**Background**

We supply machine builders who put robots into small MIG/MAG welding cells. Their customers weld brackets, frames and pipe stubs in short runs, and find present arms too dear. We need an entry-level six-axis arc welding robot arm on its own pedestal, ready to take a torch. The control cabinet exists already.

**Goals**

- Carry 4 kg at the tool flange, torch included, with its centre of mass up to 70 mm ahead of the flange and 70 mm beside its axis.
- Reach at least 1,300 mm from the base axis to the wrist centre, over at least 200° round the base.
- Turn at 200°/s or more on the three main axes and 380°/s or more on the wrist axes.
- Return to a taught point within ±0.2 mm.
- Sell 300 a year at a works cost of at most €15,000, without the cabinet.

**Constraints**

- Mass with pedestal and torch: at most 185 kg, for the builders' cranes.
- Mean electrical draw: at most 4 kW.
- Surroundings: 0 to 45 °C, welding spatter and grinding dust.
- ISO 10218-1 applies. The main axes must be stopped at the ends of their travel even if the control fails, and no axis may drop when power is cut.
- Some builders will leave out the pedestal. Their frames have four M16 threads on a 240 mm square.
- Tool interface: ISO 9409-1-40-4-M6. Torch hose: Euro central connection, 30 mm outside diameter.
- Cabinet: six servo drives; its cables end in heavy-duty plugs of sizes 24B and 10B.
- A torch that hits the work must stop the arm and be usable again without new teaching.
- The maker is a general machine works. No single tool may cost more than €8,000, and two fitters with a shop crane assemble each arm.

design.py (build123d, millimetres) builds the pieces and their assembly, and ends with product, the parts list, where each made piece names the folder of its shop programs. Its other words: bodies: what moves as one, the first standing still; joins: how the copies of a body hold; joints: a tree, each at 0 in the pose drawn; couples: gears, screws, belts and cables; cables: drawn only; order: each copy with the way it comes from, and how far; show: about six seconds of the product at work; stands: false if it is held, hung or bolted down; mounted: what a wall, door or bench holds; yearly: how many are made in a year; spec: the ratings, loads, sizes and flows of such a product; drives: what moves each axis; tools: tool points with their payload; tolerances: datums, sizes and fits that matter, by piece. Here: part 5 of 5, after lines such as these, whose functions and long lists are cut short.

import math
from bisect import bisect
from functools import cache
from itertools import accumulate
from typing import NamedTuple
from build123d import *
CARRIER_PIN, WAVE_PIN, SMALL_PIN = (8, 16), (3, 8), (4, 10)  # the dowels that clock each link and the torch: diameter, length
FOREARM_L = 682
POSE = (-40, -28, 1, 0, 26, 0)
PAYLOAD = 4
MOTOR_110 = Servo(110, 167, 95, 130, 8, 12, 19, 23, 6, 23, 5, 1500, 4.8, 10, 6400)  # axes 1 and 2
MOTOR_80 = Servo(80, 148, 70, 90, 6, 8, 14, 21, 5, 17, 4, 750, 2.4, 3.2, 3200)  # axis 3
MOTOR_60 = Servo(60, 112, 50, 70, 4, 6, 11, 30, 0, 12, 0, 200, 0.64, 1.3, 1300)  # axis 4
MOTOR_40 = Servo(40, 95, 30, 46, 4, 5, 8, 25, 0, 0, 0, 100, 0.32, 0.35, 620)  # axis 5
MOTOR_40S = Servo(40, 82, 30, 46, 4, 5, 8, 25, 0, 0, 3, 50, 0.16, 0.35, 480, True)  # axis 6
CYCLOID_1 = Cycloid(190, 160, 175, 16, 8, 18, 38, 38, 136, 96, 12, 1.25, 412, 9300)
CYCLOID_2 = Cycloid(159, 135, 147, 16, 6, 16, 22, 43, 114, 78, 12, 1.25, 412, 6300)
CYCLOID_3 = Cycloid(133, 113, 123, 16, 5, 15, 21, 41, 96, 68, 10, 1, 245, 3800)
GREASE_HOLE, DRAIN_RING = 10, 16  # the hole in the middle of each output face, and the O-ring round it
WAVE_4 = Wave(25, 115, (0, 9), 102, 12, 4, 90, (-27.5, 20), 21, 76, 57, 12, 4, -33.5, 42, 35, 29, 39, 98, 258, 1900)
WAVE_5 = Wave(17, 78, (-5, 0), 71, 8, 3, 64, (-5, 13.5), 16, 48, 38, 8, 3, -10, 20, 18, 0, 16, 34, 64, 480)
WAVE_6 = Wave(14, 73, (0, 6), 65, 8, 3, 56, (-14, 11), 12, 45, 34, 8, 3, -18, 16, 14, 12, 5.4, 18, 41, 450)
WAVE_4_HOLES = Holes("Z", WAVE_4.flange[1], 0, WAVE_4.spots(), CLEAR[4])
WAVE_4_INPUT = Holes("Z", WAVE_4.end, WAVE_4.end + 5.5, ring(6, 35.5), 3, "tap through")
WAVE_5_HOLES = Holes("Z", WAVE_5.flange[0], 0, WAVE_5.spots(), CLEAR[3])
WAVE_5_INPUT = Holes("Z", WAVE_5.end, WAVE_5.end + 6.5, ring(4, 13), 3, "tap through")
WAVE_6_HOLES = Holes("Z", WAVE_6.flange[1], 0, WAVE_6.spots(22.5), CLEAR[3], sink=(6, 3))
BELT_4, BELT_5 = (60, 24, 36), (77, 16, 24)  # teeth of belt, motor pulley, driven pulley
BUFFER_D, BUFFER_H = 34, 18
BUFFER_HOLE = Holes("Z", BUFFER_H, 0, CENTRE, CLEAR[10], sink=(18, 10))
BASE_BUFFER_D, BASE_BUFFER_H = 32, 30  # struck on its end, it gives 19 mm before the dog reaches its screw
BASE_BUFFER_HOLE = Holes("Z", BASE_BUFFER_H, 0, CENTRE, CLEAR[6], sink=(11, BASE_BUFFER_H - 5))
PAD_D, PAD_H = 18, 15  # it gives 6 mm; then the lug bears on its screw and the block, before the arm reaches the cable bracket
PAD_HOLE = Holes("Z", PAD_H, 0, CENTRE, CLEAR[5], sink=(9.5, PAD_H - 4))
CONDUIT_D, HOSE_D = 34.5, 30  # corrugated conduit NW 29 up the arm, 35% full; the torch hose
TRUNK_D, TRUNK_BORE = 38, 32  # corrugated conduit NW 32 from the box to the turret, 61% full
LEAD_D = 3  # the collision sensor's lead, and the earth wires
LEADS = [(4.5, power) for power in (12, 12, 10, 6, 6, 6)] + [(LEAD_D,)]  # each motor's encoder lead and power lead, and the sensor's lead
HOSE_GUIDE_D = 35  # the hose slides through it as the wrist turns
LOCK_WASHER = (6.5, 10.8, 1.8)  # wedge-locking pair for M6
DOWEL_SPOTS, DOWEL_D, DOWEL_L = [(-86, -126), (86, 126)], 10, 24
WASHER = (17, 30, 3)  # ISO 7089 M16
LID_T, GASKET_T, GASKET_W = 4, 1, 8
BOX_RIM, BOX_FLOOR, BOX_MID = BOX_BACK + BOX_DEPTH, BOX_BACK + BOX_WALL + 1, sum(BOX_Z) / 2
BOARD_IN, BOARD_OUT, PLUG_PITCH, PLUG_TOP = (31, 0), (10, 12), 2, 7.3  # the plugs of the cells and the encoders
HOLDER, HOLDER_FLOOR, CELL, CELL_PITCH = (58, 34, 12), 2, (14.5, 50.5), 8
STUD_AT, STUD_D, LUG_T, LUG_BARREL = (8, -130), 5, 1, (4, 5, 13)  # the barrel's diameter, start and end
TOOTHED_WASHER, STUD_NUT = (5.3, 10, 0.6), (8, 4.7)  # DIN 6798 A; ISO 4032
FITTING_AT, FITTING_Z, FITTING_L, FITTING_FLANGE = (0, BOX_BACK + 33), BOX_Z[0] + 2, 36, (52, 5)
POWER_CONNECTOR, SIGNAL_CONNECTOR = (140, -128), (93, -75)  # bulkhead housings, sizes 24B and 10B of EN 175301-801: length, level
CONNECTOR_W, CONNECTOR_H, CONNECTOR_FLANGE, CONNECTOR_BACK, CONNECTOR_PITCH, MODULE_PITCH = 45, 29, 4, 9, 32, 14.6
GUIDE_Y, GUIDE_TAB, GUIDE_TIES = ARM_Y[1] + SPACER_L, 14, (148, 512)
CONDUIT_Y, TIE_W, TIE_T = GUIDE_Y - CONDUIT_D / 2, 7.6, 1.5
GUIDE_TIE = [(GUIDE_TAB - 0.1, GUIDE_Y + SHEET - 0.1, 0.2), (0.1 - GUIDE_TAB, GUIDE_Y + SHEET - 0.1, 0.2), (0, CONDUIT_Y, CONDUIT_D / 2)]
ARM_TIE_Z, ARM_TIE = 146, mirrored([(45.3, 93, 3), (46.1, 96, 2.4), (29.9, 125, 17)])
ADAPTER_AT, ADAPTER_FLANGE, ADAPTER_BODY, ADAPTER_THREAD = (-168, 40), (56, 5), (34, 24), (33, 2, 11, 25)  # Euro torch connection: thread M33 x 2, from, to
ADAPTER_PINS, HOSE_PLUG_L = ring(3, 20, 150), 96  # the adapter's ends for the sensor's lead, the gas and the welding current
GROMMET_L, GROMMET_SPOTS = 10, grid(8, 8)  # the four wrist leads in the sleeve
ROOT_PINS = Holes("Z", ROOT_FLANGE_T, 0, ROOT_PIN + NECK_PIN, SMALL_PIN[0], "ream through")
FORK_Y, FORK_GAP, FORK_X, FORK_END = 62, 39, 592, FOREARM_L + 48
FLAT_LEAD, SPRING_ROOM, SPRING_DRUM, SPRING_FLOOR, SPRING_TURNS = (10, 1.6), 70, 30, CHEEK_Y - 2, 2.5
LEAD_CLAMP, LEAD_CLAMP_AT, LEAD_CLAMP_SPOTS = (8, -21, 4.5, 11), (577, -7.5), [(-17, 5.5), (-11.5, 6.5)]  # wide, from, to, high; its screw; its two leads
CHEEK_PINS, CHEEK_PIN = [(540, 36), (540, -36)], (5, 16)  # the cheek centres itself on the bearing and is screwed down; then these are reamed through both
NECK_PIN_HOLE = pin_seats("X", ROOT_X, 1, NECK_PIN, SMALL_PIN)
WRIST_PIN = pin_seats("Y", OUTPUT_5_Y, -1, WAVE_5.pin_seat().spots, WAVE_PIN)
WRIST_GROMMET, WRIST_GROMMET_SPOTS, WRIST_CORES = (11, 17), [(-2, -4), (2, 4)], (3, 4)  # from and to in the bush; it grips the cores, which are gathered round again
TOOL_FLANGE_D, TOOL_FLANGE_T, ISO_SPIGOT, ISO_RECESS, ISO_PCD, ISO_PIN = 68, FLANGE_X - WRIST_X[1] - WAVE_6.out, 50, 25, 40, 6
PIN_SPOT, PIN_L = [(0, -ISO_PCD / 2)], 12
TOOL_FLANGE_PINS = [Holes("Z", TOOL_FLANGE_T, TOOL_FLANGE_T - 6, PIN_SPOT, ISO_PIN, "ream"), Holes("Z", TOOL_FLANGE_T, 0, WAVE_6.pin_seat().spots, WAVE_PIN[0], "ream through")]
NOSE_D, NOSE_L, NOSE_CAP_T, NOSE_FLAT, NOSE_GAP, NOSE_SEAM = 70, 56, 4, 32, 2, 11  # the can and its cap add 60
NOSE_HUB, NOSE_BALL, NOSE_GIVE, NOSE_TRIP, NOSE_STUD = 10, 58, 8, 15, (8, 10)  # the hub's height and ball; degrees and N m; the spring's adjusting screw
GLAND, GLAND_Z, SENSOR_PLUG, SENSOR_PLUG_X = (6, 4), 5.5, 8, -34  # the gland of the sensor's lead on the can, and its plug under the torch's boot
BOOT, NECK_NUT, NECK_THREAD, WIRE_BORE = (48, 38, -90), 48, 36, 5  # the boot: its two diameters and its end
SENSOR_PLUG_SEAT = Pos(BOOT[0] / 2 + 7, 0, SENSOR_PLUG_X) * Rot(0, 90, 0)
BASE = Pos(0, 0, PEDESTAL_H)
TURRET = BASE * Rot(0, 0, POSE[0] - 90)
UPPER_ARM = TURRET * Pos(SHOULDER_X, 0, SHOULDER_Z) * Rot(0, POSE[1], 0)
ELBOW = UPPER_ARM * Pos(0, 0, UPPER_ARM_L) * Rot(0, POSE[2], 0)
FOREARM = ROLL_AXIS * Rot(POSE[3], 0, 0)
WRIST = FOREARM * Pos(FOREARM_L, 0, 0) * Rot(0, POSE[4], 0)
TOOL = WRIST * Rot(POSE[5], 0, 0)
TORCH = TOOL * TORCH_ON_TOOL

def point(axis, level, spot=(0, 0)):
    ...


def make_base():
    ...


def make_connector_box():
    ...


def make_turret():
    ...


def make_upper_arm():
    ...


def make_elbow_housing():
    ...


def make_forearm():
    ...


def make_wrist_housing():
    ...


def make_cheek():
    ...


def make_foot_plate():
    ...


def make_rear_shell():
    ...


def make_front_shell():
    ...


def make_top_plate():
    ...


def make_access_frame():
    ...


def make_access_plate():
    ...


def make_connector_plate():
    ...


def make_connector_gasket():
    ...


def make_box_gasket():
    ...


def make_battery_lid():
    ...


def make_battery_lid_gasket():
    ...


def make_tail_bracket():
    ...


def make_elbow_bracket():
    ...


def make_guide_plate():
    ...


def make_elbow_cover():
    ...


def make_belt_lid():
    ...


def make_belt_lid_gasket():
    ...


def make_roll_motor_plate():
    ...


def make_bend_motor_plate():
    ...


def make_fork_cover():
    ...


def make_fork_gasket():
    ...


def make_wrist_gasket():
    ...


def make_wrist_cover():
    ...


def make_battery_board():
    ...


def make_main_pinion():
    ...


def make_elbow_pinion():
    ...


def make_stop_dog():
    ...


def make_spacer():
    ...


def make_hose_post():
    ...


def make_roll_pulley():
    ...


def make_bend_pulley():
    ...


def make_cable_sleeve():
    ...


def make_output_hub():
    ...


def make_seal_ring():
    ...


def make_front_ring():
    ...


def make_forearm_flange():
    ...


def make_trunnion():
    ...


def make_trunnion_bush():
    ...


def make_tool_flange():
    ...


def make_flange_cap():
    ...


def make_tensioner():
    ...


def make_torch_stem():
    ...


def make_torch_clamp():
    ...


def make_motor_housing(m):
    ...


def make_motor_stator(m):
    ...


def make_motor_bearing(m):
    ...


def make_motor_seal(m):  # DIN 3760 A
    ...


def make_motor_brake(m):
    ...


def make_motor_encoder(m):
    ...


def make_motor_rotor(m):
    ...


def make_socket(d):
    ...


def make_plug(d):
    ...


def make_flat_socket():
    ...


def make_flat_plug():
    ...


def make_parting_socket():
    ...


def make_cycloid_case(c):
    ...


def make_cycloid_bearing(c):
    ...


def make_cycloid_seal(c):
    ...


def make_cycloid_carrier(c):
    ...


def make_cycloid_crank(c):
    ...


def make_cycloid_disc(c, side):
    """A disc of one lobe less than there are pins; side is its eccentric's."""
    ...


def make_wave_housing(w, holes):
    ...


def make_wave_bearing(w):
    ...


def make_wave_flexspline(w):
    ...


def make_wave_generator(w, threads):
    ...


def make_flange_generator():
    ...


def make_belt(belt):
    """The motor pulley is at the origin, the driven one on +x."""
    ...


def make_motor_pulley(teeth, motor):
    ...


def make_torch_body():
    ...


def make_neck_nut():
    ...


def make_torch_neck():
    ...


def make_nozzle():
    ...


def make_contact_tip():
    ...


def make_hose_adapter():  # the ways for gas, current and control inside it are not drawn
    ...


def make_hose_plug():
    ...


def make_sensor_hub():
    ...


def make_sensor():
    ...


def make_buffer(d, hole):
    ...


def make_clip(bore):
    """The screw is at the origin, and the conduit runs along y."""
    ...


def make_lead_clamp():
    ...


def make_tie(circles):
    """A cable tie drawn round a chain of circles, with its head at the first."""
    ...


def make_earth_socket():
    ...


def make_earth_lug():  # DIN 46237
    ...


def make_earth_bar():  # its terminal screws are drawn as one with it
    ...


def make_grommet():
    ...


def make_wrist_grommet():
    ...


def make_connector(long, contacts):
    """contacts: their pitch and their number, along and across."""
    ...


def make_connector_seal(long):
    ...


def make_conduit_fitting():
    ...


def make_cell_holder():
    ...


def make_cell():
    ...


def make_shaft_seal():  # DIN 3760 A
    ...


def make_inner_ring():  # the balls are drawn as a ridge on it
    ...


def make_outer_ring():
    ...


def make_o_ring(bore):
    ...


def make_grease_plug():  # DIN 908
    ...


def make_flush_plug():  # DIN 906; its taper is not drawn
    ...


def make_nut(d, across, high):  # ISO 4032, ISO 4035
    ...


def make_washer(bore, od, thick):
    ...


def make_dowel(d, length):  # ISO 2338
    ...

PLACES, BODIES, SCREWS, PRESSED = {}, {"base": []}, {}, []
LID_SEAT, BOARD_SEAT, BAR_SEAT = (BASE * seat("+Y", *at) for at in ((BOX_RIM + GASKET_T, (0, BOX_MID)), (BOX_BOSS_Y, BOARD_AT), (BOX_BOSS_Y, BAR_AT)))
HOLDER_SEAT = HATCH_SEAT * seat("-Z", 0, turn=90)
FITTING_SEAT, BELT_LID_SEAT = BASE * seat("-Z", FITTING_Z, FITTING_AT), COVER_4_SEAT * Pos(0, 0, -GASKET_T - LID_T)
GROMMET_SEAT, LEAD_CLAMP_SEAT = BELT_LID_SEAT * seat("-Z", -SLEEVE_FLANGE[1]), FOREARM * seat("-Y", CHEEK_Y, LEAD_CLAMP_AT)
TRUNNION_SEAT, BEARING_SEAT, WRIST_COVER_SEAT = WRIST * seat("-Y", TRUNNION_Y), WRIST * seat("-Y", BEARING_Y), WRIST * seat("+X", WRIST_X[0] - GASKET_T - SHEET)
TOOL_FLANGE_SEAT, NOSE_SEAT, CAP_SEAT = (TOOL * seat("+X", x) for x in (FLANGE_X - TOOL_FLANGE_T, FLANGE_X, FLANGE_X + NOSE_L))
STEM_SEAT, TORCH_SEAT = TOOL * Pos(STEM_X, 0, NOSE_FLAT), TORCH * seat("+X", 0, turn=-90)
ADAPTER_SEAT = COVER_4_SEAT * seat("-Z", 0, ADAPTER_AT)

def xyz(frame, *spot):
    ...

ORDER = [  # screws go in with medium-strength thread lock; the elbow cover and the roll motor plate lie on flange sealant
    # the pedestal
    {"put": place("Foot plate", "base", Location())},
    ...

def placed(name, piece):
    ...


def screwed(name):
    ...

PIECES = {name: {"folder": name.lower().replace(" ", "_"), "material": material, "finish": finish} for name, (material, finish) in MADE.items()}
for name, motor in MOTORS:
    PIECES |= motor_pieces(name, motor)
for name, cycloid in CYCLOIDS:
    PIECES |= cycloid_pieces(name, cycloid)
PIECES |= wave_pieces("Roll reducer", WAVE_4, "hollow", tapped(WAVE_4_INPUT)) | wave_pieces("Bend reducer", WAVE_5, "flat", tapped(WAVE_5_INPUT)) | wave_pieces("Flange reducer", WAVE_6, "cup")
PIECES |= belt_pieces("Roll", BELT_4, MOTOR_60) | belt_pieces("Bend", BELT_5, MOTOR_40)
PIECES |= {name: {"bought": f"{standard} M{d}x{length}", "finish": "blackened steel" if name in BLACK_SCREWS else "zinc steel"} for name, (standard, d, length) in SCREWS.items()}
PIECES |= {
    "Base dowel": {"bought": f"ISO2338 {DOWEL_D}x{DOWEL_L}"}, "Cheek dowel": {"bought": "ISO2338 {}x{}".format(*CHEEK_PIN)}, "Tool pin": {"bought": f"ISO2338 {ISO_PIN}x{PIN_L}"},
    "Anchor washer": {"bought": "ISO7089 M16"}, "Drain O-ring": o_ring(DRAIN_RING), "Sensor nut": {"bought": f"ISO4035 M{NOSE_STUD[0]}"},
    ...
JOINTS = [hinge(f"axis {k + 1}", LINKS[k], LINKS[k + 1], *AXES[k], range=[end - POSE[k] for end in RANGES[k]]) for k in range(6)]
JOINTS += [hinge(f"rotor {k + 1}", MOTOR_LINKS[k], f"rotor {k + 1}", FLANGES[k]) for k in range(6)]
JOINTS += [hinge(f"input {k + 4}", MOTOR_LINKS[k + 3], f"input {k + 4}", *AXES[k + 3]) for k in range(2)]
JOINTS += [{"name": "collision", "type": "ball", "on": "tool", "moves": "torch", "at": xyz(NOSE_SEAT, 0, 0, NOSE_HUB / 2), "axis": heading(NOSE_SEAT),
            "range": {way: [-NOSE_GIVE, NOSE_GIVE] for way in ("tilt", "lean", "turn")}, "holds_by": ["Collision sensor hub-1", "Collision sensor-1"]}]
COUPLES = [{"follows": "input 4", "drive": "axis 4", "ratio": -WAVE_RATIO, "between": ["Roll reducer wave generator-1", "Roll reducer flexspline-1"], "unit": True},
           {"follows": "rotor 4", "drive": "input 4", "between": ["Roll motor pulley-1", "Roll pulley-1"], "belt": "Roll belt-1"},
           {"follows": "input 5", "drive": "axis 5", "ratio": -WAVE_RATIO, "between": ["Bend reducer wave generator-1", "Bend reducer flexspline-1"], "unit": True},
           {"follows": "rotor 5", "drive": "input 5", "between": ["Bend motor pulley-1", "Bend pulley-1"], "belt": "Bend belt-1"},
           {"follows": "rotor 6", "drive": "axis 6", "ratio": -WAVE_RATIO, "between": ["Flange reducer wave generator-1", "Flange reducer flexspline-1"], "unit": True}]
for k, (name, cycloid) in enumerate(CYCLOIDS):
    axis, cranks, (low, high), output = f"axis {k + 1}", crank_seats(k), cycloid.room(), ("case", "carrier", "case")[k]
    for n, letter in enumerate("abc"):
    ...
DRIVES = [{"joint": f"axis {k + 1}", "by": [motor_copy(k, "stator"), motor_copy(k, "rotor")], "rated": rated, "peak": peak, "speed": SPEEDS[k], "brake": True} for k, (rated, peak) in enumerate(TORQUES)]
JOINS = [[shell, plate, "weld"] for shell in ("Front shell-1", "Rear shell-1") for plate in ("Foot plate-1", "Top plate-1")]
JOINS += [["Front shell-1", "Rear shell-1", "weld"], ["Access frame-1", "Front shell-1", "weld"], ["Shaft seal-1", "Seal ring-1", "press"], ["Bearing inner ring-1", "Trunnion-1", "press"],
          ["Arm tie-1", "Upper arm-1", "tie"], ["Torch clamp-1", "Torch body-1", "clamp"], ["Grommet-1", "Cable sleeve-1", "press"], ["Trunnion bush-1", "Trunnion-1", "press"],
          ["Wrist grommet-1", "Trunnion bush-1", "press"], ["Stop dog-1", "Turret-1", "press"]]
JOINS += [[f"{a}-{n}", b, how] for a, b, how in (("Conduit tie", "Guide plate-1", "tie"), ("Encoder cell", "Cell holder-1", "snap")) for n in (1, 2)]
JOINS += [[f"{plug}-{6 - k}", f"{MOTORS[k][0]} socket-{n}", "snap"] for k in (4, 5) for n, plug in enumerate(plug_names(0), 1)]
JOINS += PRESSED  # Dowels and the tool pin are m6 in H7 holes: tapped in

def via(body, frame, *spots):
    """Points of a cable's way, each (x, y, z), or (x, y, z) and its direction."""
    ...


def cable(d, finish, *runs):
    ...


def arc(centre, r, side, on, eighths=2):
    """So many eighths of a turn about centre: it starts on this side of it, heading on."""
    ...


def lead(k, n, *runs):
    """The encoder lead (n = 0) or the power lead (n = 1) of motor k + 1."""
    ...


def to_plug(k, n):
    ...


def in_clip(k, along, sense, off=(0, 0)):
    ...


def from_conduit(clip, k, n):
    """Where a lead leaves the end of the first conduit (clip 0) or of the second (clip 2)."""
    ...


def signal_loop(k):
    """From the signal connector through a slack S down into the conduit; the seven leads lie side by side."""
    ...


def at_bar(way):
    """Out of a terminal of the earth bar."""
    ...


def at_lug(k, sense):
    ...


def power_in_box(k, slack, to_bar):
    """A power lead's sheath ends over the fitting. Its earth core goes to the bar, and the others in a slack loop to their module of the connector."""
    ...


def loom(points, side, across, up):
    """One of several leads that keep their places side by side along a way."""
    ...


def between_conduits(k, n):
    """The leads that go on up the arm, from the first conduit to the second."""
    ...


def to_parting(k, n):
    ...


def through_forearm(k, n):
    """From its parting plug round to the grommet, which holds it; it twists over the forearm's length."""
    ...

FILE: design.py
def slack_turn(n):
    """A rising turn in the forearm's box, on the lead's own side, which gives a lead of motor 5 the length to twist over."""
    (u, v), (start, r, rise) = GROMMET_SPOTS[n], SLACK_TURN
    turn = arc((start, u + math.copysign(r, u), -v), r, "+Y" if u < 0 else "-Y", "+X", 8)
    return via("forearm", FOREARM, *((x, y, z + rise * m / 8, on, across, rise / (math.tau * r)) for m, (x, y, z, on, across, _) in enumerate(turn)))


def in_lead_clamp(n, *sides):
    return via("forearm", LEAD_CLAMP_SEAT, *((side * LEAD_CLAMP[0] / 2, *LEAD_CLAMP_SPOTS[n], 1, 0, 0) for side in sides))


def in_wrist_grommet(n, *ends):
    return via("wrist", TRUNNION_SEAT, *((*WRIST_GROMMET_SPOTS[n], WRIST_GROMMET[end], 0, 0, -1) for end in ends))


def clock_spring(n):
    """A flat sleeve, from the clamp round axis 5 and through the drum's slot to the grommet; the encoder's is the outer one."""
    layer, y, count = FLAT_LEAD[1] + 0.2, (SPRING_FLOOR - FORK_Y - GASKET_T) / 2, round(8 * SPRING_TURNS)
    outer, inner = SPRING_ROOM / 2 - layer * (n + 0.6), SPRING_DRUM / 2 + layer * (1.6 - n)
    turns = [arc((FOREARM_L, y, 0), outer + (inner - outer) * m / count, "-Z", "+X", m)[-1] for m in range(count + 1)]
    curl = arc((5 - SPRING_DRUM / 2, y, 3), inner + 5 - SPRING_DRUM / 2, "-X", "-Z")
    ends = zip(curl[-1], xyz(WRIST.inverse() * TRUNNION_SEAT, *WRIST_GROMMET_SPOTS[n], WRIST_GROMMET[1]), (0.75, 0.3, 0.7))
    curl.append([a + (b - a) * share for a, b, share in ends])
    return in_lead_clamp(n, 1) + via("forearm", FOREARM, *turns[:count // 2]) + via("wrist", FOREARM, *turns[count // 2:]) + via("wrist", WRIST, *curl) + in_wrist_grommet(n, 1)


# Supply: the cabinet (left out) holds six servo drives, the 24 V brake supply and the two-channel stop circuit, which cuts the drives and drops the brakes.
#   drives, 3 x 230 V, fused in the cabinet, by the power connector and each motor's screened power lead of six cores: three phases, earth and a brake pair
#     motors 1 and 2, 9 A and 27 A for a second: 40 A contacts, 4 G 1.5 + 2 x 0.5 mm2, M23 plugs; motor 3, 14 A at its own peak and 6.4 A at its drive's limit: 40 A contacts, 4 G 0.75 + 2 x 0.5 mm2, M17 plug
#     motor 4, 5 A at the peak, and motors 5 and 6, 3 A: 16 A contacts, 4 G 0.34 + 2 x 0.34 mm2 for 300 V; M12 plugs on the elbow, flat plugs on motors 5 and 6
#   earth: from the power connector's earth contact to the earth bar, and from a terminal each to the six motors' frames and to the pedestal's earth screw; from there to the earthing socket
#   brakes, 24 V, 4 A in all: one switched output each, by the 10 A contacts and the brake pair of the power lead
#   encoders, 5 V, 1 A in all: one serial input of each drive, by the signal connector and the motor's encoder lead of three screened pairs
#   encoder backup, 3.6 V, under 1 mA: two cells, each through its own fuse and diode on the battery board; the third pair of each encoder lead, joined at the signal connector
#   collision sensor, 24 V, 20 mA: its opening contact is in the stop circuit, by its lead, the plug on the torch, the torch hose, the adapter, and a lead to the signal connector
#   welding current, gas and wire: from the power source and wire feeder (left out) to the adapter, and on by the torch hose, which its loop behind the elbow pays out and draws back
# The leads are robot cable, made for torsion of 360 degrees a metre. They run unbroken through the conduits, where they are not drawn
# All that ends on the connector plate or the battery lid is slack enough for these to come off by 100 mm.
SHEATH, EARTH = "black rubber", "green rubber"
CONTACTS_Y, SHEATH_END, CONDUIT_ENDS = BOX_RIM + 2 * GASKET_T + LID_T - CONNECTOR_BACK, FITTING_Z + 12, (12, -12, 10)
MODULES, SIGNAL_ROW, EARTH_WAYS = (0.5, -0.5, -1.5, -2.5, 1.5, 2.5), (3, -2, -1, 0, 2, 1, -3), (6, 3, 2, 1, 4, 7)  # each lead's place in the power connector, the signal connector and the earth bar
LOOP_4_X = 20  # the middle of the wrist leads' half turn behind the elbow
SLACK_TURN = (456, 21, 24)  # of motor 5's leads: x, radius, rise
# The leads between the conduits lie low enough for the upper arm to lie back over them.
TAIL_BUNDLE = via("turret", TURRET, (-117, 28, 171, 29, 27, 2), (-105, 54, 173, 2, 42, 2), (-114, 80, 174, -26, 30, 1), (-133, 100, 170, -22, 30, -14), (-140, 122, 152, 5, 24, -32))
CELL_WAY = (via("base", HOLDER_SEAT, (2 - HOLDER[0] / 2, 0, HOLDER[2], 0, 0, 1)) + via("base", BASE, (67, 146, -95), (37, 145, -119), (55, 161, -132), (65, 157, -106), (61, 151, -96))
            + via("base", BOARD_SEAT, (*BOARD_IN, PLUG_TOP, 0, 0, -1)))
CABLES = [
    # conduits: from the box to the turret, and from there to the elbow, with a loop that is long enough for all of axis 3
    cable(TRUNK_D, "black plastic", via("base", FITTING_SEAT, (0, 0, 10, 0, 0, 1), (0, 0, FITTING_L, 0, 0, 1)), via("base", BASE, (-50, 259, -412), (-53, 453, -363)),
          via("turret", BASE, (182, 434, -79), (202, 274, 60), (155, 160, 159)), in_clip(0, (-9, CONDUIT_ENDS[0]), 1)),
    cable(CONDUIT_D, "black plastic", in_clip(1, (CONDUIT_ENDS[1], 9), 1), via("turret", TURRET, (-65, 133, 85, 38, 1, -11), (2, 135, 81, 44, 1, 3), (70, 145, 99, 33, 8, 19), (116, 159, 150, 16, 7, 36)),
          via("upper arm", UPPER_ARM, (-15, 162, 15, 15, 1, 37), (0, 161, 79, 2, 1, 40), (0, CONDUIT_Y, GUIDE_TIES[0] - 6, 0, 0, 1), (0, CONDUIT_Y, GUIDE_TIES[1] + 6, 0, 0, 1),
              (5, 188, 593, 5, 18, 24), (37, 243, 639, 19, 22, 10), (107, 280, 669, 27, 3, 12)),
          via("elbow", ELBOW, (170, 264, 88, 21, -15, 16), (204, 211, 129, 5, -26, 16), (187, 139, 173, -16, -22, 13)), in_clip(2, (-9, CONDUIT_ENDS[2]), -1)),
    # the torch hose, and the collision sensor's lead
    cable(HOSE_D, SHEATH, via("torch", TORCH, (BOOT[2], 0, 0, -1, 0, 0), (BOOT[2] - 10, 0, 0, -1, 0, 0)), via("tool", TOOL, (-60, 0, 128)), via("forearm", TOOL, (-170, 0, 97), (-279, 0, 41)),
          via("elbow", ELBOW, (293, 10, 250)), in_clip(3, (-9, 9), -1),
          via("elbow", ELBOW, (85, 24, 243, -39, 4, -7), (7, 36, 191, -22, 9, -31), (-42, 51, 121, -29, 3, -28), (-109, 39, 73, -29, -17, -20),
              (-163, -24, 51, -16, -37, 1), (-170, -104, 73, 9, -34, 19), (-123, -158, 118, 32, -13, 21)),
          via("elbow", ADAPTER_SEAT, (0, 0, HOSE_PLUG_L, 0, 0, -1), (0, 0, HOSE_PLUG_L - 12, 0, 0, -1))),
    cable(LEAD_D, SHEATH, via("torch", NOSE_SEAT, (0, NOSE_D / 2 + GLAND[1], GLAND_Z, 0, 1, 0)), via("torch", TOOL, (70, 0, 68)), via("torch", TORCH_SEAT * SENSOR_PLUG_SEAT, (0, 0, SENSOR_PLUG, 0, 0, -1))),
    # in the box: earth bar to connector and to earth screw, and on to the earthing socket; cells to board; board to signal connector; connectors to conduit
    cable(LEAD_D, EARTH, at_bar(0), via("base", BASE, (29.5, 124.5, -68.5), (17.5, 123.5, -71), (18.5, 123.5, -104.5), (46.5, 146, -117.5)), via("base", BASE, (49, CONTACTS_Y, POWER_CONNECTOR[1] - 10, 0, 1, 0))),
    cable(LEAD_D, EARTH, at_bar(5), at_lug(0, 1)),
    cable(LEAD_D, EARTH, at_lug(1, -1), via("base", BASE, (-42, 60, -193), (-30, -9, -245), (-31, -79, -161), (-38, -113, -118)), at_lug(2, 1)),
    *(cable(1.5, finish, loom(CELL_WAY, Vector(0, 1, 0), PLUG_PITCH * pin, 0)) for pin, finish in zip((-1.5, -0.5, 0.5, 1.5), ("red rubber", SHEATH) * 2)),

    cable(LEADS[0][0], SHEATH, via("base", BOARD_SEAT, (*BOARD_OUT, PLUG_TOP, 0, 0, 1)),
          via("base", BASE, (34, 158, -105), (63, 162, -102), (69, 150, -75), (49, 150, -63), (23, CONTACTS_Y, SIGNAL_CONNECTOR[1], 0, 1, 0))),
    *(lead(k, 0, signal_loop(k)) for k in range(7)),
    *power_in_box(0, ((8, 148, -98), (13.5, 142.5, -93), (37.5, 131, -92), (51.5, 129, -118.5), (37, 136.5, -142.5), (23, 142.5, -151.5)), ((33, 134, -155),)),
    *power_in_box(1, ((-7, 160, -109, -1, -31, 25), (-16, 140, -93, -26, -28, 12), (-34, 123, -99, -21, -19, -28), (-40, 118, -120, 1, 1, -40),
                      (-32, 125, -144, 18, 19, -29), (-18, 144, -160, 26, 17, -24)), ((26, 134, -146),)),
    *power_in_box(2, ((-24, 160, -109, -9, -31, 24), (-37, 139, -98, -29, -28, -1), (-52, 127, -109, -17, -11, -34), (-51, 130, -135, 20, 17, -30),
                      (-33, 141, -147, 35, 15, -12), (-9, 144, -159, 27, -9, -28)), ((31, 134, -144),)),
    *power_in_box(3, ((-62, 127, -107), (-54, 118, -122), (-37, 123, -145)), ((21, 125, -146, -31, 13, -21),)),
    *power_in_box(4, ((30, 147, -97), (40, 122, -113), (8, 117, -145)), ((3, 128, -155),)),
    *power_in_box(5, ((62, 145, -112), (70, 143, -151), (50, 144, -160)), ((34, 128, -159),)),
    # on the turret: motors 1 and 2, and the other leads into the second conduit
    lead(0, 0, from_conduit(0, 0, 0), via("turret", TURRET, (-115, 14, 207), (-105, -11, 224), (-103, -18, 228), (-77, -58, 276)), to_plug(0, 0)),
    lead(0, 1, from_conduit(0, 0, 1), via("turret", TURRET, (-105, -6, 179), (-95, -18, 180), (-69, -135, 141), (-68, -169, 166), (-70, -162, 234)), to_plug(0, 1)),
    lead(1, 0, from_conduit(0, 1, 0), via("turret", TURRET, (-123, 24, 154), (-77, -14, 168), (-59, -38, 181), (-9, -78, 214), (59, -113, 261)), to_plug(1, 0)),
    lead(1, 1, from_conduit(0, 1, 1), via("turret", TURRET, (-86, -13, 173), (-70, -30, 184), (-61, -41, 192), (-24, -73, 228), (25, -92, 268)), to_plug(1, 1)),
    *(lead(k, n, between_conduits(k, n)) for k in range(2, 7) for n in range(len(LEADS[k]))),
    # on the elbow: motors 3 and 4, the parting sockets of motors 5 and 6, and the hose's adapter
    lead(2, 0, from_conduit(2, 2, 0), via("elbow", ELBOW, (113, 35, 196), (59, 15, 191), (26, -7, 142), (-24, -42, 59), (-31, -47, 47)), to_plug(2, 0)),
    lead(2, 1, from_conduit(2, 2, 1), via("elbow", ELBOW, (81, 26, 208), (66, 26, 199), (34, 21, 164), (-17, 10, 93), (-33, 6, 69), (-51, -8, 5)), to_plug(2, 1)),
    lead(3, 0, from_conduit(2, 3, 0), via("elbow", ELBOW, (111, 20, 203, -16, -35, 1), (88, -22, 200, -23, -32, -8), (56, -54, 184, -29, -21, -18), (24, -74, 160, -30, -15, -22)), to_plug(3, 0)),
    lead(3, 1, from_conduit(2, 3, 1), via("elbow", ELBOW, (111, 14, 198), (83, -27, 192), (60, -52, 179), (35, -59, 161)), to_plug(3, 1)),
    lead(4, 0, from_conduit(2, 4, 0), via("elbow", ELBOW, (124, 50, 223), (105, -1, 222)), to_parting(4, 0)),
    lead(4, 1, from_conduit(2, 4, 1), via("elbow", ELBOW, (110, 34, 207), (107, 25, 205)), to_parting(4, 1)),
    lead(5, 0, from_conduit(2, 5, 0), via("elbow", ELBOW, (114, 47, 221), (99, -13, 229)), to_parting(5, 0)),
    lead(5, 1, from_conduit(2, 5, 1), via("elbow", ELBOW, (135, 54, 223), (111, 22, 220)), to_parting(5, 1)),
    lead(6, 0, from_conduit(2, 6, 0), via("elbow", ELBOW, (127, 12, 200), (108, -80, 177), (100, -122, 166)), via("elbow", ADAPTER_SEAT, (*ADAPTER_PINS[1], -ADAPTER_BODY[1] - 6, 0, 0, 1))),
    # through the forearm: motors 5 and 6
    lead(4, 0, through_forearm(4, 0), slack_turn(0), via("forearm", FOREARM, (490, -17, 29, 26, -19, -2)), to_plug(4, 0)),
    lead(4, 1, through_forearm(4, 1), slack_turn(1), via("forearm", FOREARM, (488, -4, 30, 30, -13, -1)), to_plug(4, 1)),
    lead(5, 0, through_forearm(5, 0), via("forearm", FOREARM, (488.5, -9.5, -24), (531, -31, -23), (556.5, -50, -26)), in_lead_clamp(0, -1, 1)),
    lead(5, 1, through_forearm(5, 1), via("forearm", FOREARM, (487.5, -19.5, -13.5), (515, -40.5, -24.5), (544.5, -54, -24.5)), in_lead_clamp(1, -1, 1)),
    # round axis 5, and in the wrist: motor 6
    *(cable(FLAT_LEAD[1], SHEATH, clock_spring(n)) for n in range(2)),
    cable(WRIST_CORES[0], SHEATH, in_wrist_grommet(0, 1, 0), via("wrist", WRIST, (-2.5, -35, -3), (-14.5, -10.5, 27)), to_plug(5, 0)),
    cable(WRIST_CORES[1], SHEATH, in_wrist_grommet(1, 1, 0), via("wrist", WRIST, (2, -26.5, 12.5, -1, 27, 29), (1.5, -20, 19.5, -3, 27, 29)), to_plug(5, 1)),
]


if __name__ == "__main__":
    assembly = Compound(children=[
        PLACES["Foot plate"][0] * make_foot_plate(),  # Foot plate-1
        PLACES["Front shell"][0] * make_front_shell(),  # Front shell-1
        PLACES["Rear shell"][0] * make_rear_shell(),  # Rear shell-1
        PLACES["Top plate"][0] * make_top_plate(),  # Top plate-1
        PLACES["Access frame"][0] * make_access_frame(),  # Access frame-1
        PLACES["Access plate"][0] * make_access_plate(),  # Access plate-1
        PLACES["Earth socket"][0] * make_earth_socket(),  # Earth socket-1
        *placed("Base dowel", make_dowel(DOWEL_D, DOWEL_L)),  # Base dowel
        PLACES["Turret"][0] * make_turret(),  # Turret-1
        PLACES["Base reducer case"][0] * make_cycloid_case(CYCLOID_1),  # Base reducer case-1
        *placed("Base reducer bearing", make_cycloid_bearing(CYCLOID_1)),  # Base reducer bearing
        PLACES["Base reducer seal"][0] * make_cycloid_seal(CYCLOID_1),  # Base reducer seal-1
        PLACES["Base reducer carrier"][0] * make_cycloid_carrier(CYCLOID_1),  # Base reducer carrier-1
        *placed("Base reducer crank", make_cycloid_crank(CYCLOID_1)),  # Base reducer crank
        PLACES["Base reducer inner disc"][0] * make_cycloid_disc(CYCLOID_1, 1),  # Base reducer inner disc-1
        PLACES["Base reducer outer disc"][0] * make_cycloid_disc(CYCLOID_1, -1),  # Base reducer outer disc-1
        PLACES["Base reducer O-ring"][0] * make_o_ring(CYCLOID_1.body - 3),  # Base reducer O-ring-1
        *placed("Carrier dowel", make_dowel(*CARRIER_PIN)),  # Carrier dowel
        PLACES["Base"][0] * make_base(),  # Base-1
        *placed("Drain O-ring", make_o_ring(DRAIN_RING)),  # Drain O-ring
        *placed("Base buffer", make_buffer(BASE_BUFFER_D, BASE_BUFFER_HOLE)),  # Base buffer
        *placed("Flush plug", make_flush_plug()),  # Flush plug
        *placed("Buffer", make_buffer(BUFFER_D, BUFFER_HOLE)),  # Buffer
        *placed("Grease plug", make_grease_plug()),  # Grease plug
        *placed("Anchor washer", make_washer(*WASHER)),  # Anchor washer
        PLACES["Stop dog"][0] * make_stop_dog(),  # Stop dog-1
        *placed("Main motor housing", make_motor_housing(MOTOR_110)),  # Main motor housing
        *placed("Main motor stator", make_motor_stator(MOTOR_110)),  # Main motor stator
        *placed("Main motor brake", make_motor_brake(MOTOR_110)),  # Main motor brake
        *placed("Main motor encoder", make_motor_encoder(MOTOR_110)),  # Main motor encoder
        *placed("Main motor bearing", make_motor_bearing(MOTOR_110)),  # Main motor bearing
        *placed("Main motor socket", make_socket(MOTOR_110.plug)),  # Main motor socket
        *placed("Main motor rotor", make_motor_rotor(MOTOR_110)),  # Main motor rotor
        *placed("Main motor seal", make_motor_seal(MOTOR_110)),  # Main motor seal
        *placed("Main motor O-ring", make_o_ring(MOTOR_110.pilot + 2)),  # Main motor O-ring
        *placed("Main pinion", make_main_pinion()),  # Main pinion
        PLACES["Shoulder reducer case"][0] * make_cycloid_case(CYCLOID_2),  # Shoulder reducer case-1
        *placed("Shoulder reducer bearing", make_cycloid_bearing(CYCLOID_2)),  # Shoulder reducer bearing
        PLACES["Shoulder reducer seal"][0] * make_cycloid_seal(CYCLOID_2),  # Shoulder reducer seal-1
        PLACES["Shoulder reducer carrier"][0] * make_cycloid_carrier(CYCLOID_2),  # Shoulder reducer carrier-1
        *placed("Shoulder reducer crank", make_cycloid_crank(CYCLOID_2)),  # Shoulder reducer crank
        PLACES["Shoulder reducer inner disc"][0] * make_cycloid_disc(CYCLOID_2, 1),  # Shoulder reducer inner disc-1
        PLACES["Shoulder reducer outer disc"][0] * make_cycloid_disc(CYCLOID_2, -1),  # Shoulder reducer outer disc-1
        PLACES["Shoulder reducer O-ring"][0] * make_o_ring(CYCLOID_2.body - 3),  # Shoulder reducer O-ring-1
        PLACES["Upper arm"][0] * make_upper_arm(),  # Upper arm-1
        PLACES["Elbow housing"][0] * make_elbow_housing(),  # Elbow housing-1
        PLACES["Elbow reducer case"][0] * make_cycloid_case(CYCLOID_3),  # Elbow reducer case-1
        *placed("Elbow reducer bearing", make_cycloid_bearing(CYCLOID_3)),  # Elbow reducer bearing
        PLACES["Elbow reducer seal"][0] * make_cycloid_seal(CYCLOID_3),  # Elbow reducer seal-1
        PLACES["Elbow reducer carrier"][0] * make_cycloid_carrier(CYCLOID_3),  # Elbow reducer carrier-1
        *placed("Elbow reducer crank", make_cycloid_crank(CYCLOID_3)),  # Elbow reducer crank
        PLACES["Elbow reducer inner disc"][0] * make_cycloid_disc(CYCLOID_3, 1),  # Elbow reducer inner disc-1
        PLACES["Elbow reducer outer disc"][0] * make_cycloid_disc(CYCLOID_3, -1),  # Elbow reducer outer disc-1
        PLACES["Elbow reducer O-ring"][0] * make_o_ring(CYCLOID_3.body - 3),  # Elbow reducer O-ring-1
        PLACES["Elbow motor housing"][0] * make_motor_housing(MOTOR_80),  # Elbow motor housing-1
        PLACES["Elbow motor stator"][0] * make_motor_stator(MOTOR_80),  # Elbow motor stator-1
        PLACES["Elbow motor brake"][0] * make_motor_brake(MOTOR_80),  # Elbow motor brake-1
        PLACES["Elbow motor encoder"][0] * make_motor_encoder(MOTOR_80),  # Elbow motor encoder-1
        *placed("Elbow motor bearing", make_motor_bearing(MOTOR_80)),  # Elbow motor bearing
        *placed("Elbow motor socket", make_socket(MOTOR_80.plug)),  # Elbow motor socket
        PLACES["Elbow motor rotor"][0] * make_motor_rotor(MOTOR_80),  # Elbow motor rotor-1
        PLACES["Elbow motor seal"][0] * make_motor_seal(MOTOR_80),  # Elbow motor seal-1
        PLACES["Elbow motor O-ring"][0] * make_o_ring(MOTOR_80.pilot + 2),  # Elbow motor O-ring-1
        PLACES["Elbow pinion"][0] * make_elbow_pinion(),  # Elbow pinion-1
        PLACES["Stop pad"][0] * make_buffer(PAD_D, PAD_HOLE),  # Stop pad-1
        PLACES["Roll reducer housing"][0] * make_wave_housing(WAVE_4, WAVE_4_HOLES),  # Roll reducer housing-1
        PLACES["Roll reducer bearing"][0] * make_wave_bearing(WAVE_4),  # Roll reducer bearing-1
        PLACES["Roll reducer flexspline"][0] * make_wave_flexspline(WAVE_4),  # Roll reducer flexspline-1
        PLACES["Roll reducer wave generator"][0] * make_wave_generator(WAVE_4, WAVE_4_INPUT),  # Roll reducer wave generator-1
        PLACES["Roll pulley"][0] * make_roll_pulley(),  # Roll pulley-1
        PLACES["Roll belt"][0] * make_belt(BELT_4),  # Roll belt-1
        PLACES["Elbow cover"][0] * make_elbow_cover(),  # Elbow cover-1
        *placed("Parting socket", make_parting_socket()),  # Parting socket
        PLACES["Belt lid gasket"][0] * make_belt_lid_gasket(),  # Belt lid gasket-1
        PLACES["Belt lid"][0] * make_belt_lid(),  # Belt lid-1
        PLACES["Roll motor housing"][0] * make_motor_housing(MOTOR_60),  # Roll motor housing-1
        PLACES["Roll motor stator"][0] * make_motor_stator(MOTOR_60),  # Roll motor stator-1
        PLACES["Roll motor brake"][0] * make_motor_brake(MOTOR_60),  # Roll motor brake-1
        PLACES["Roll motor encoder"][0] * make_motor_encoder(MOTOR_60),  # Roll motor encoder-1
        *placed("Roll motor bearing", make_motor_bearing(MOTOR_60)),  # Roll motor bearing
        *placed("Roll motor socket", make_socket(MOTOR_60.plug)),  # Roll motor socket
        PLACES["Roll motor rotor"][0] * make_motor_rotor(MOTOR_60),  # Roll motor rotor-1
        PLACES["Roll motor plate"][0] * make_roll_motor_plate(),  # Roll motor plate-1
        PLACES["Roll motor pulley"][0] * make_motor_pulley(BELT_4[1], MOTOR_60),  # Roll motor pulley-1
        *placed("Tensioner", make_tensioner()),  # Tensioner
        PLACES["Cable sleeve"][0] * make_cable_sleeve(),  # Cable sleeve-1
        *placed("Output dowel", make_dowel(*WAVE_PIN)),  # Output dowel
        *placed("Dowel", make_dowel(*SMALL_PIN)),  # Dowel
        PLACES["Output hub"][0] * make_output_hub(),  # Output hub-1
        PLACES["Seal ring"][0] * make_seal_ring(),  # Seal ring-1
        PLACES["Shaft seal"][0] * make_shaft_seal(),  # Shaft seal-1
        PLACES["Front ring"][0] * make_front_ring(),  # Front ring-1
        PLACES["Forearm"][0] * make_forearm(),  # Forearm-1
        PLACES["Forearm flange"][0] * make_forearm_flange(),  # Forearm flange-1
        PLACES["Bend reducer housing"][0] * make_wave_housing(WAVE_5, WAVE_5_HOLES),  # Bend reducer housing-1
        PLACES["Bend reducer bearing"][0] * make_wave_bearing(WAVE_5),  # Bend reducer bearing-1
        PLACES["Bend reducer flexspline"][0] * make_wave_flexspline(WAVE_5),  # Bend reducer flexspline-1
        PLACES["Bend reducer wave generator"][0] * make_wave_generator(WAVE_5, WAVE_5_INPUT),  # Bend reducer wave generator-1
        PLACES["Bend pulley"][0] * make_bend_pulley(),  # Bend pulley-1
        PLACES["Wrist housing"][0] * make_wrist_housing(),  # Wrist housing-1
        PLACES["Trunnion"][0] * make_trunnion(),  # Trunnion-1
        PLACES["Trunnion bush"][0] * make_trunnion_bush(),  # Trunnion bush-1
        PLACES["Bearing inner ring"][0] * make_inner_ring(),  # Bearing inner ring-1
        PLACES["Bearing outer ring"][0] * make_outer_ring(),  # Bearing outer ring-1
        *placed("Cheek dowel", make_dowel(*CHEEK_PIN)),  # Cheek dowel
        PLACES["Cheek"][0] * make_cheek(),  # Cheek-1
        PLACES["Lead clamp"][0] * make_lead_clamp(),  # Lead clamp-1
        PLACES["Flange motor housing"][0] * make_motor_housing(MOTOR_40S),  # Flange motor housing-1
        PLACES["Flange motor stator"][0] * make_motor_stator(MOTOR_40S),  # Flange motor stator-1
        PLACES["Flange motor brake"][0] * make_motor_brake(MOTOR_40S),  # Flange motor brake-1
        PLACES["Flange motor encoder"][0] * make_motor_encoder(MOTOR_40S),  # Flange motor encoder-1
        *placed("Flange motor bearing", make_motor_bearing(MOTOR_40S)),  # Flange motor bearing
        *placed("Flange motor socket", make_flat_socket()),  # Flange motor socket
        PLACES["Flange motor rotor"][0] * make_motor_rotor(MOTOR_40S),  # Flange motor rotor-1
        *placed("Flat encoder plug", make_flat_plug()),  # Flat encoder plug
        *placed("Flat motor plug", make_flat_plug()),  # Flat motor plug
        PLACES["Wrist gasket"][0] * make_wrist_gasket(),  # Wrist gasket-1
        PLACES["Wrist cover"][0] * make_wrist_cover(),  # Wrist cover-1
        PLACES["Flange reducer housing"][0] * make_wave_housing(WAVE_6, WAVE_6_HOLES),  # Flange reducer housing-1
        PLACES["Flange reducer bearing"][0] * make_wave_bearing(WAVE_6),  # Flange reducer bearing-1
        PLACES["Flange reducer flexspline"][0] * make_wave_flexspline(WAVE_6),  # Flange reducer flexspline-1
        PLACES["Flange reducer wave generator"][0] * make_flange_generator(),  # Flange reducer wave generator-1
        PLACES["Tool flange"][0] * make_tool_flange(),  # Tool flange-1
        PLACES["Bend motor housing"][0] * make_motor_housing(MOTOR_40),  # Bend motor housing-1
        PLACES["Bend motor stator"][0] * make_motor_stator(MOTOR_40),  # Bend motor stator-1
        PLACES["Bend motor brake"][0] * make_motor_brake(MOTOR_40),  # Bend motor brake-1
        PLACES["Bend motor encoder"][0] * make_motor_encoder(MOTOR_40),  # Bend motor encoder-1
        *placed("Bend motor bearing", make_motor_bearing(MOTOR_40)),  # Bend motor bearing
        *placed("Bend motor socket", make_flat_socket()),  # Bend motor socket
        PLACES["Bend motor rotor"][0] * make_motor_rotor(MOTOR_40),  # Bend motor rotor-1
        PLACES["Bend motor plate"][0] * make_bend_motor_plate(),  # Bend motor plate-1
        PLACES["Bend motor pulley"][0] * make_motor_pulley(BELT_5[1], MOTOR_40),  # Bend motor pulley-1
        PLACES["Bend belt"][0] * make_belt(BELT_5),  # Bend belt-1
        *placed("Fork gasket", make_fork_gasket()),  # Fork gasket
        *placed("Fork cover", make_fork_cover()),  # Fork cover
        PLACES["Connector box"][0] * make_connector_box(),  # Connector box-1
        PLACES["Conduit fitting"][0] * make_conduit_fitting(),  # Conduit fitting-1
        *placed("Earth lug", make_earth_lug()),  # Earth lug
        *placed("Toothed washer", make_washer(*TOOTHED_WASHER)),  # Toothed washer
        *placed("Earth nut", make_nut(STUD_D, *STUD_NUT)),  # Earth nut
        PLACES["Earth bar"][0] * make_earth_bar(),  # Earth bar-1
        PLACES["Battery lid"][0] * make_battery_lid(),  # Battery lid-1
        PLACES["Battery lid gasket"][0] * make_battery_lid_gasket(),  # Battery lid gasket-1
        PLACES["Battery board"][0] * make_battery_board(),  # Battery board-1
        PLACES["Cell holder"][0] * make_cell_holder(),  # Cell holder-1
        *placed("Encoder cell", make_cell()),  # Encoder cell
        PLACES["Connector plate"][0] * make_connector_plate(),  # Connector plate-1
        PLACES["Box gasket"][0] * make_box_gasket(),  # Box gasket-1
        PLACES["Connector gasket"][0] * make_connector_gasket(),  # Connector gasket-1
        PLACES["Robot cable connector seal"][0] * make_connector_seal(POWER_CONNECTOR[0]),  # Robot cable connector seal-1
        PLACES["Signal connector seal"][0] * make_connector_seal(SIGNAL_CONNECTOR[0]),  # Signal connector seal-1
        PLACES["Robot cable connector"][0] * make_connector(POWER_CONNECTOR[0], (MODULE_PITCH, 10, 6, 3)),  # Robot cable connector-1
        PLACES["Signal connector"][0] * make_connector(SIGNAL_CONNECTOR[0], (6, 4.5, 7, 6)),  # Signal connector-1
        PLACES["Tail bracket"][0] * make_tail_bracket(),  # Tail bracket-1
        PLACES["Trunk clip"][0] * make_clip(TRUNK_D),  # Trunk clip-1
        *placed("Conduit clip", make_clip(CONDUIT_D)),  # Conduit clip
        *placed("Lock washer", make_washer(*LOCK_WASHER)),  # Lock washer
        PLACES["Arm tie"][0] * make_tie(ARM_TIE),  # Arm tie-1
        *placed("Spacer", make_spacer()),  # Spacer
        PLACES["Guide plate"][0] * make_guide_plate(),  # Guide plate-1
        *placed("Conduit tie", make_tie(GUIDE_TIE)),  # Conduit tie
        PLACES["Elbow bracket"][0] * make_elbow_bracket(),  # Elbow bracket-1
        PLACES["Hose post"][0] * make_hose_post(),  # Hose post-1
        PLACES["Hose guide"][0] * make_clip(HOSE_GUIDE_D),  # Hose guide-1
        *placed("Motor plug M23", make_plug(MOTOR_110.plug)),  # Motor plug M23
        *placed("Motor plug M17", make_plug(MOTOR_80.plug)),  # Motor plug M17
        *placed("Motor plug M12", make_plug(MOTOR_60.plug)),  # Motor plug M12
        *placed("Encoder plug M23", make_plug(MOTOR_110.plug)),  # Encoder plug M23
        *placed("Encoder plug M17", make_plug(MOTOR_80.plug)),  # Encoder plug M17
        *placed("Encoder plug M12", make_plug(MOTOR_60.plug)),  # Encoder plug M12
        PLACES["Tool pin"][0] * make_dowel(ISO_PIN, PIN_L),  # Tool pin-1
        PLACES["Collision sensor hub"][0] * make_sensor_hub(),  # Collision sensor hub-1
        PLACES["Grommet"][0] * make_grommet(),  # Grommet-1
        PLACES["Wrist grommet"][0] * make_wrist_grommet(),  # Wrist grommet-1
        PLACES["Hose adapter"][0] * make_hose_adapter(),  # Hose adapter-1
        PLACES["Hose plug"][0] * make_hose_plug(),  # Hose plug-1
        PLACES["Flange cap"][0] * make_flange_cap(),  # Flange cap-1
        PLACES["Collision sensor"][0] * make_sensor(),  # Collision sensor-1
        PLACES["Sensor nut"][0] * make_nut(NOSE_STUD[0], 13, 4),  # Sensor nut-1
        PLACES["Torch stem"][0] * make_torch_stem(),  # Torch stem-1
        PLACES["Torch clamp"][0] * make_torch_clamp(),  # Torch clamp-1
        PLACES["Torch body"][0] * make_torch_body(),  # Torch body-1
        PLACES["Torch neck"][0] * make_torch_neck(),  # Torch neck-1
        PLACES["Neck nut"][0] * make_neck_nut(),  # Neck nut-1
        PLACES["Sensor plug"][0] * make_plug(SENSOR_PLUG),  # Sensor plug-1
        PLACES["Contact tip"][0] * make_contact_tip(),  # Contact tip-1
        PLACES["Gas nozzle"][0] * make_nozzle(),  # Gas nozzle-1
        *screwed("Earth socket screw"),  # Earth socket screw
        *screwed("Access plate screw"),  # Access plate screw
        *screwed("Sealing screw"),  # Sealing screw
        *screwed("Base reducer screw"),  # Base reducer screw
        *screwed("Buffer screw"),  # Buffer screw
        *screwed("Carrier screw"),  # Carrier screw
        *screwed("Anchor bolt"),  # Anchor bolt
        *screwed("Main pinion screw"),  # Main pinion screw
        *screwed("Main motor screw"),  # Main motor screw
        *screwed("Shoulder reducer screw"),  # Shoulder reducer screw
        *screwed("Elbow reducer screw"),  # Elbow reducer screw
        *screwed("Elbow pinion screw"),  # Elbow pinion screw
        *screwed("Elbow motor screw"),  # Elbow motor screw
        *screwed("Stop pad screw"),  # Stop pad screw
        *screwed("Roll pulley screw"),  # Roll pulley screw
        *screwed("Roll reducer screw"),  # Roll reducer screw
        *screwed("Elbow cover screw"),  # Elbow cover screw
        *screwed("Roll motor screw"),  # Roll motor screw
        *screwed("Pulley set screw"),  # Pulley set screw
        *screwed("Roll slide screw"),  # Roll slide screw
        *screwed("Tension bolt"),  # Tension bolt
        *screwed("Tensioner screw"),  # Tensioner screw
        *screwed("Sleeve screw"),  # Sleeve screw
        *screwed("Belt lid screw"),  # Belt lid screw
        *screwed("Hub screw"),  # Hub screw
        *screwed("Seal ring screw"),  # Seal ring screw
        *screwed("Front ring screw"),  # Front ring screw
        *screwed("Elbow carrier screw"),  # Elbow carrier screw
        *screwed("Neck screw"),  # Neck screw
        *screwed("Bend pulley screw"),  # Bend pulley screw
        *screwed("Bend reducer screw"),  # Bend reducer screw
        *screwed("Wrist screw"),  # Wrist screw
        *screwed("Trunnion screw"),  # Trunnion screw
        *screwed("Cheek screw"),  # Cheek screw
        *screwed("Lead clamp screw"),  # Lead clamp screw
        *screwed("Flange motor screw"),  # Flange motor screw
        *screwed("Wrist cover screw"),  # Wrist cover screw
        *screwed("Flange reducer screw"),  # Flange reducer screw
        *screwed("Wave generator screw"),  # Wave generator screw
        *screwed("Wrist blanking screw"),  # Wrist blanking screw
        *screwed("Tool flange screw"),  # Tool flange screw
        *screwed("Bend motor screw"),  # Bend motor screw
        *screwed("Bend slide screw"),  # Bend slide screw
        *screwed("Fork cover screw"),  # Fork cover screw
        *screwed("Forearm screw"),  # Forearm screw
        *screwed("Connector box screw"),  # Connector box screw
        *screwed("Conduit fitting screw"),  # Conduit fitting screw
        *screwed("Earth screw"),  # Earth screw
        *screwed("Earth bar screw"),  # Earth bar screw
        *screwed("Battery lid screw"),  # Battery lid screw
        *screwed("Base buffer screw"),  # Base buffer screw
        *screwed("Hose adapter screw"),  # Hose adapter screw
        *screwed("Board screw"),  # Board screw
        *screwed("Cell holder screw"),  # Cell holder screw
        *screwed("Connector plate screw"),  # Connector plate screw
        *screwed("Connector screw"),  # Connector screw
        *screwed("Bracket screw"),  # Bracket screw
        *screwed("Clip screw"),  # Clip screw
        *screwed("Guide plate screw"),  # Guide plate screw
        *screwed("Collision sensor screw"),  # Collision sensor screw
        *screwed("Flange cap screw"),  # Flange cap screw
        *screwed("Stem screw"),  # Stem screw
        *screwed("Clamp screw"),  # Clamp screw
        *screwed("Pinch screw"),  # Pinch screw
    ])

WELD = [((82.3, 8.2, 28, -52.3, 47.4, 40), 1.2),  # approach
        ((77, 10, 34.5, -57.4, 37.6, 40), 0.4),
        ((72.5, 21.2, 16.1, -33.9, 51, 24), 0.6), ((63.8, 28.1, 3, -13, 59.9, 8), 0.6), ((53.2, 29.5, 0.7, 7.9, 61.8, -8), 0.6),  # the seam
        ((43.5, 24.7, 10.2, 28.7, 55.8, -24), 0.6), ((37.2, 15.1, 27.4, 50.7, 44.3, -40), 0.6),
        ((32.9, 14.7, 19.4, 47, 54, -40), 0.4), (POSE, 1.1)]  # lift off, and home
SHOW = [{"move": {f"axis {k + 1}": round(angle - POSE[k], 1) for k, angle in enumerate(row)}, "seconds": seconds, **({"steady": True} if 1 < n < 7 else {})} for n, (row, seconds) in enumerate(WELD)]


def pin_holes(*features):
    return [{"at": xyz(Location(), *point(f.axis, (f.top + f.floor) / 2, spot)), "size": "H7", "position": PIN_POSITION} for f in features for spot in f.spots]


# Pin holes are held closer than the rest, so that the pins go in without fitting.
PIN_POSITION = 0.02
TOLERANCES = {name: {"features": pin_holes(*holes)} for name, holes in (("Forearm flange", [ROOT_PINS]), ("Forearm", [NECK_PIN_HOLE]), ("Wrist housing", [WRIST_PIN]))}
TOLERANCES |= {"Tool flange": {"datums": [[0, ISO_PCD / 2, TOOL_FLANGE_T], [ISO_RECESS / 2, 0, TOOL_FLANGE_T - 3]], "features": pin_holes(*TOOL_FLANGE_PINS)},
               "together": [["Forearm", "Cheek"]]}

product = {
    "name": "QRC-290 six-axis arc welding robot on a pedestal",
    "yearly": 300,
    "pieces": PIECES,
    "bodies": BODIES,
    "joins": JOINS,
    "joints": JOINTS,
    "couples": COUPLES,
    "drives": DRIVES,
    "tools": [{"on": "Tool flange-1", "at": xyz(NOSE_SEAT), "payload_kg": PAYLOAD}],
    "cables": CABLES,
    "order": ORDER,
    "show": SHOW,
    "tolerances": TOLERANCES,
    "stands": False,
    "mounted": ["Foot plate-1"],  # four M20 floor anchors, which belong to the site
    "spec": {"grams": 166000,
             "watts": 4000, "celsius": [0, 45], "mates": [["Tool flange-1", f"PCD {ISO_PCD}"], ["Base-1", "holes 240"]]},
}
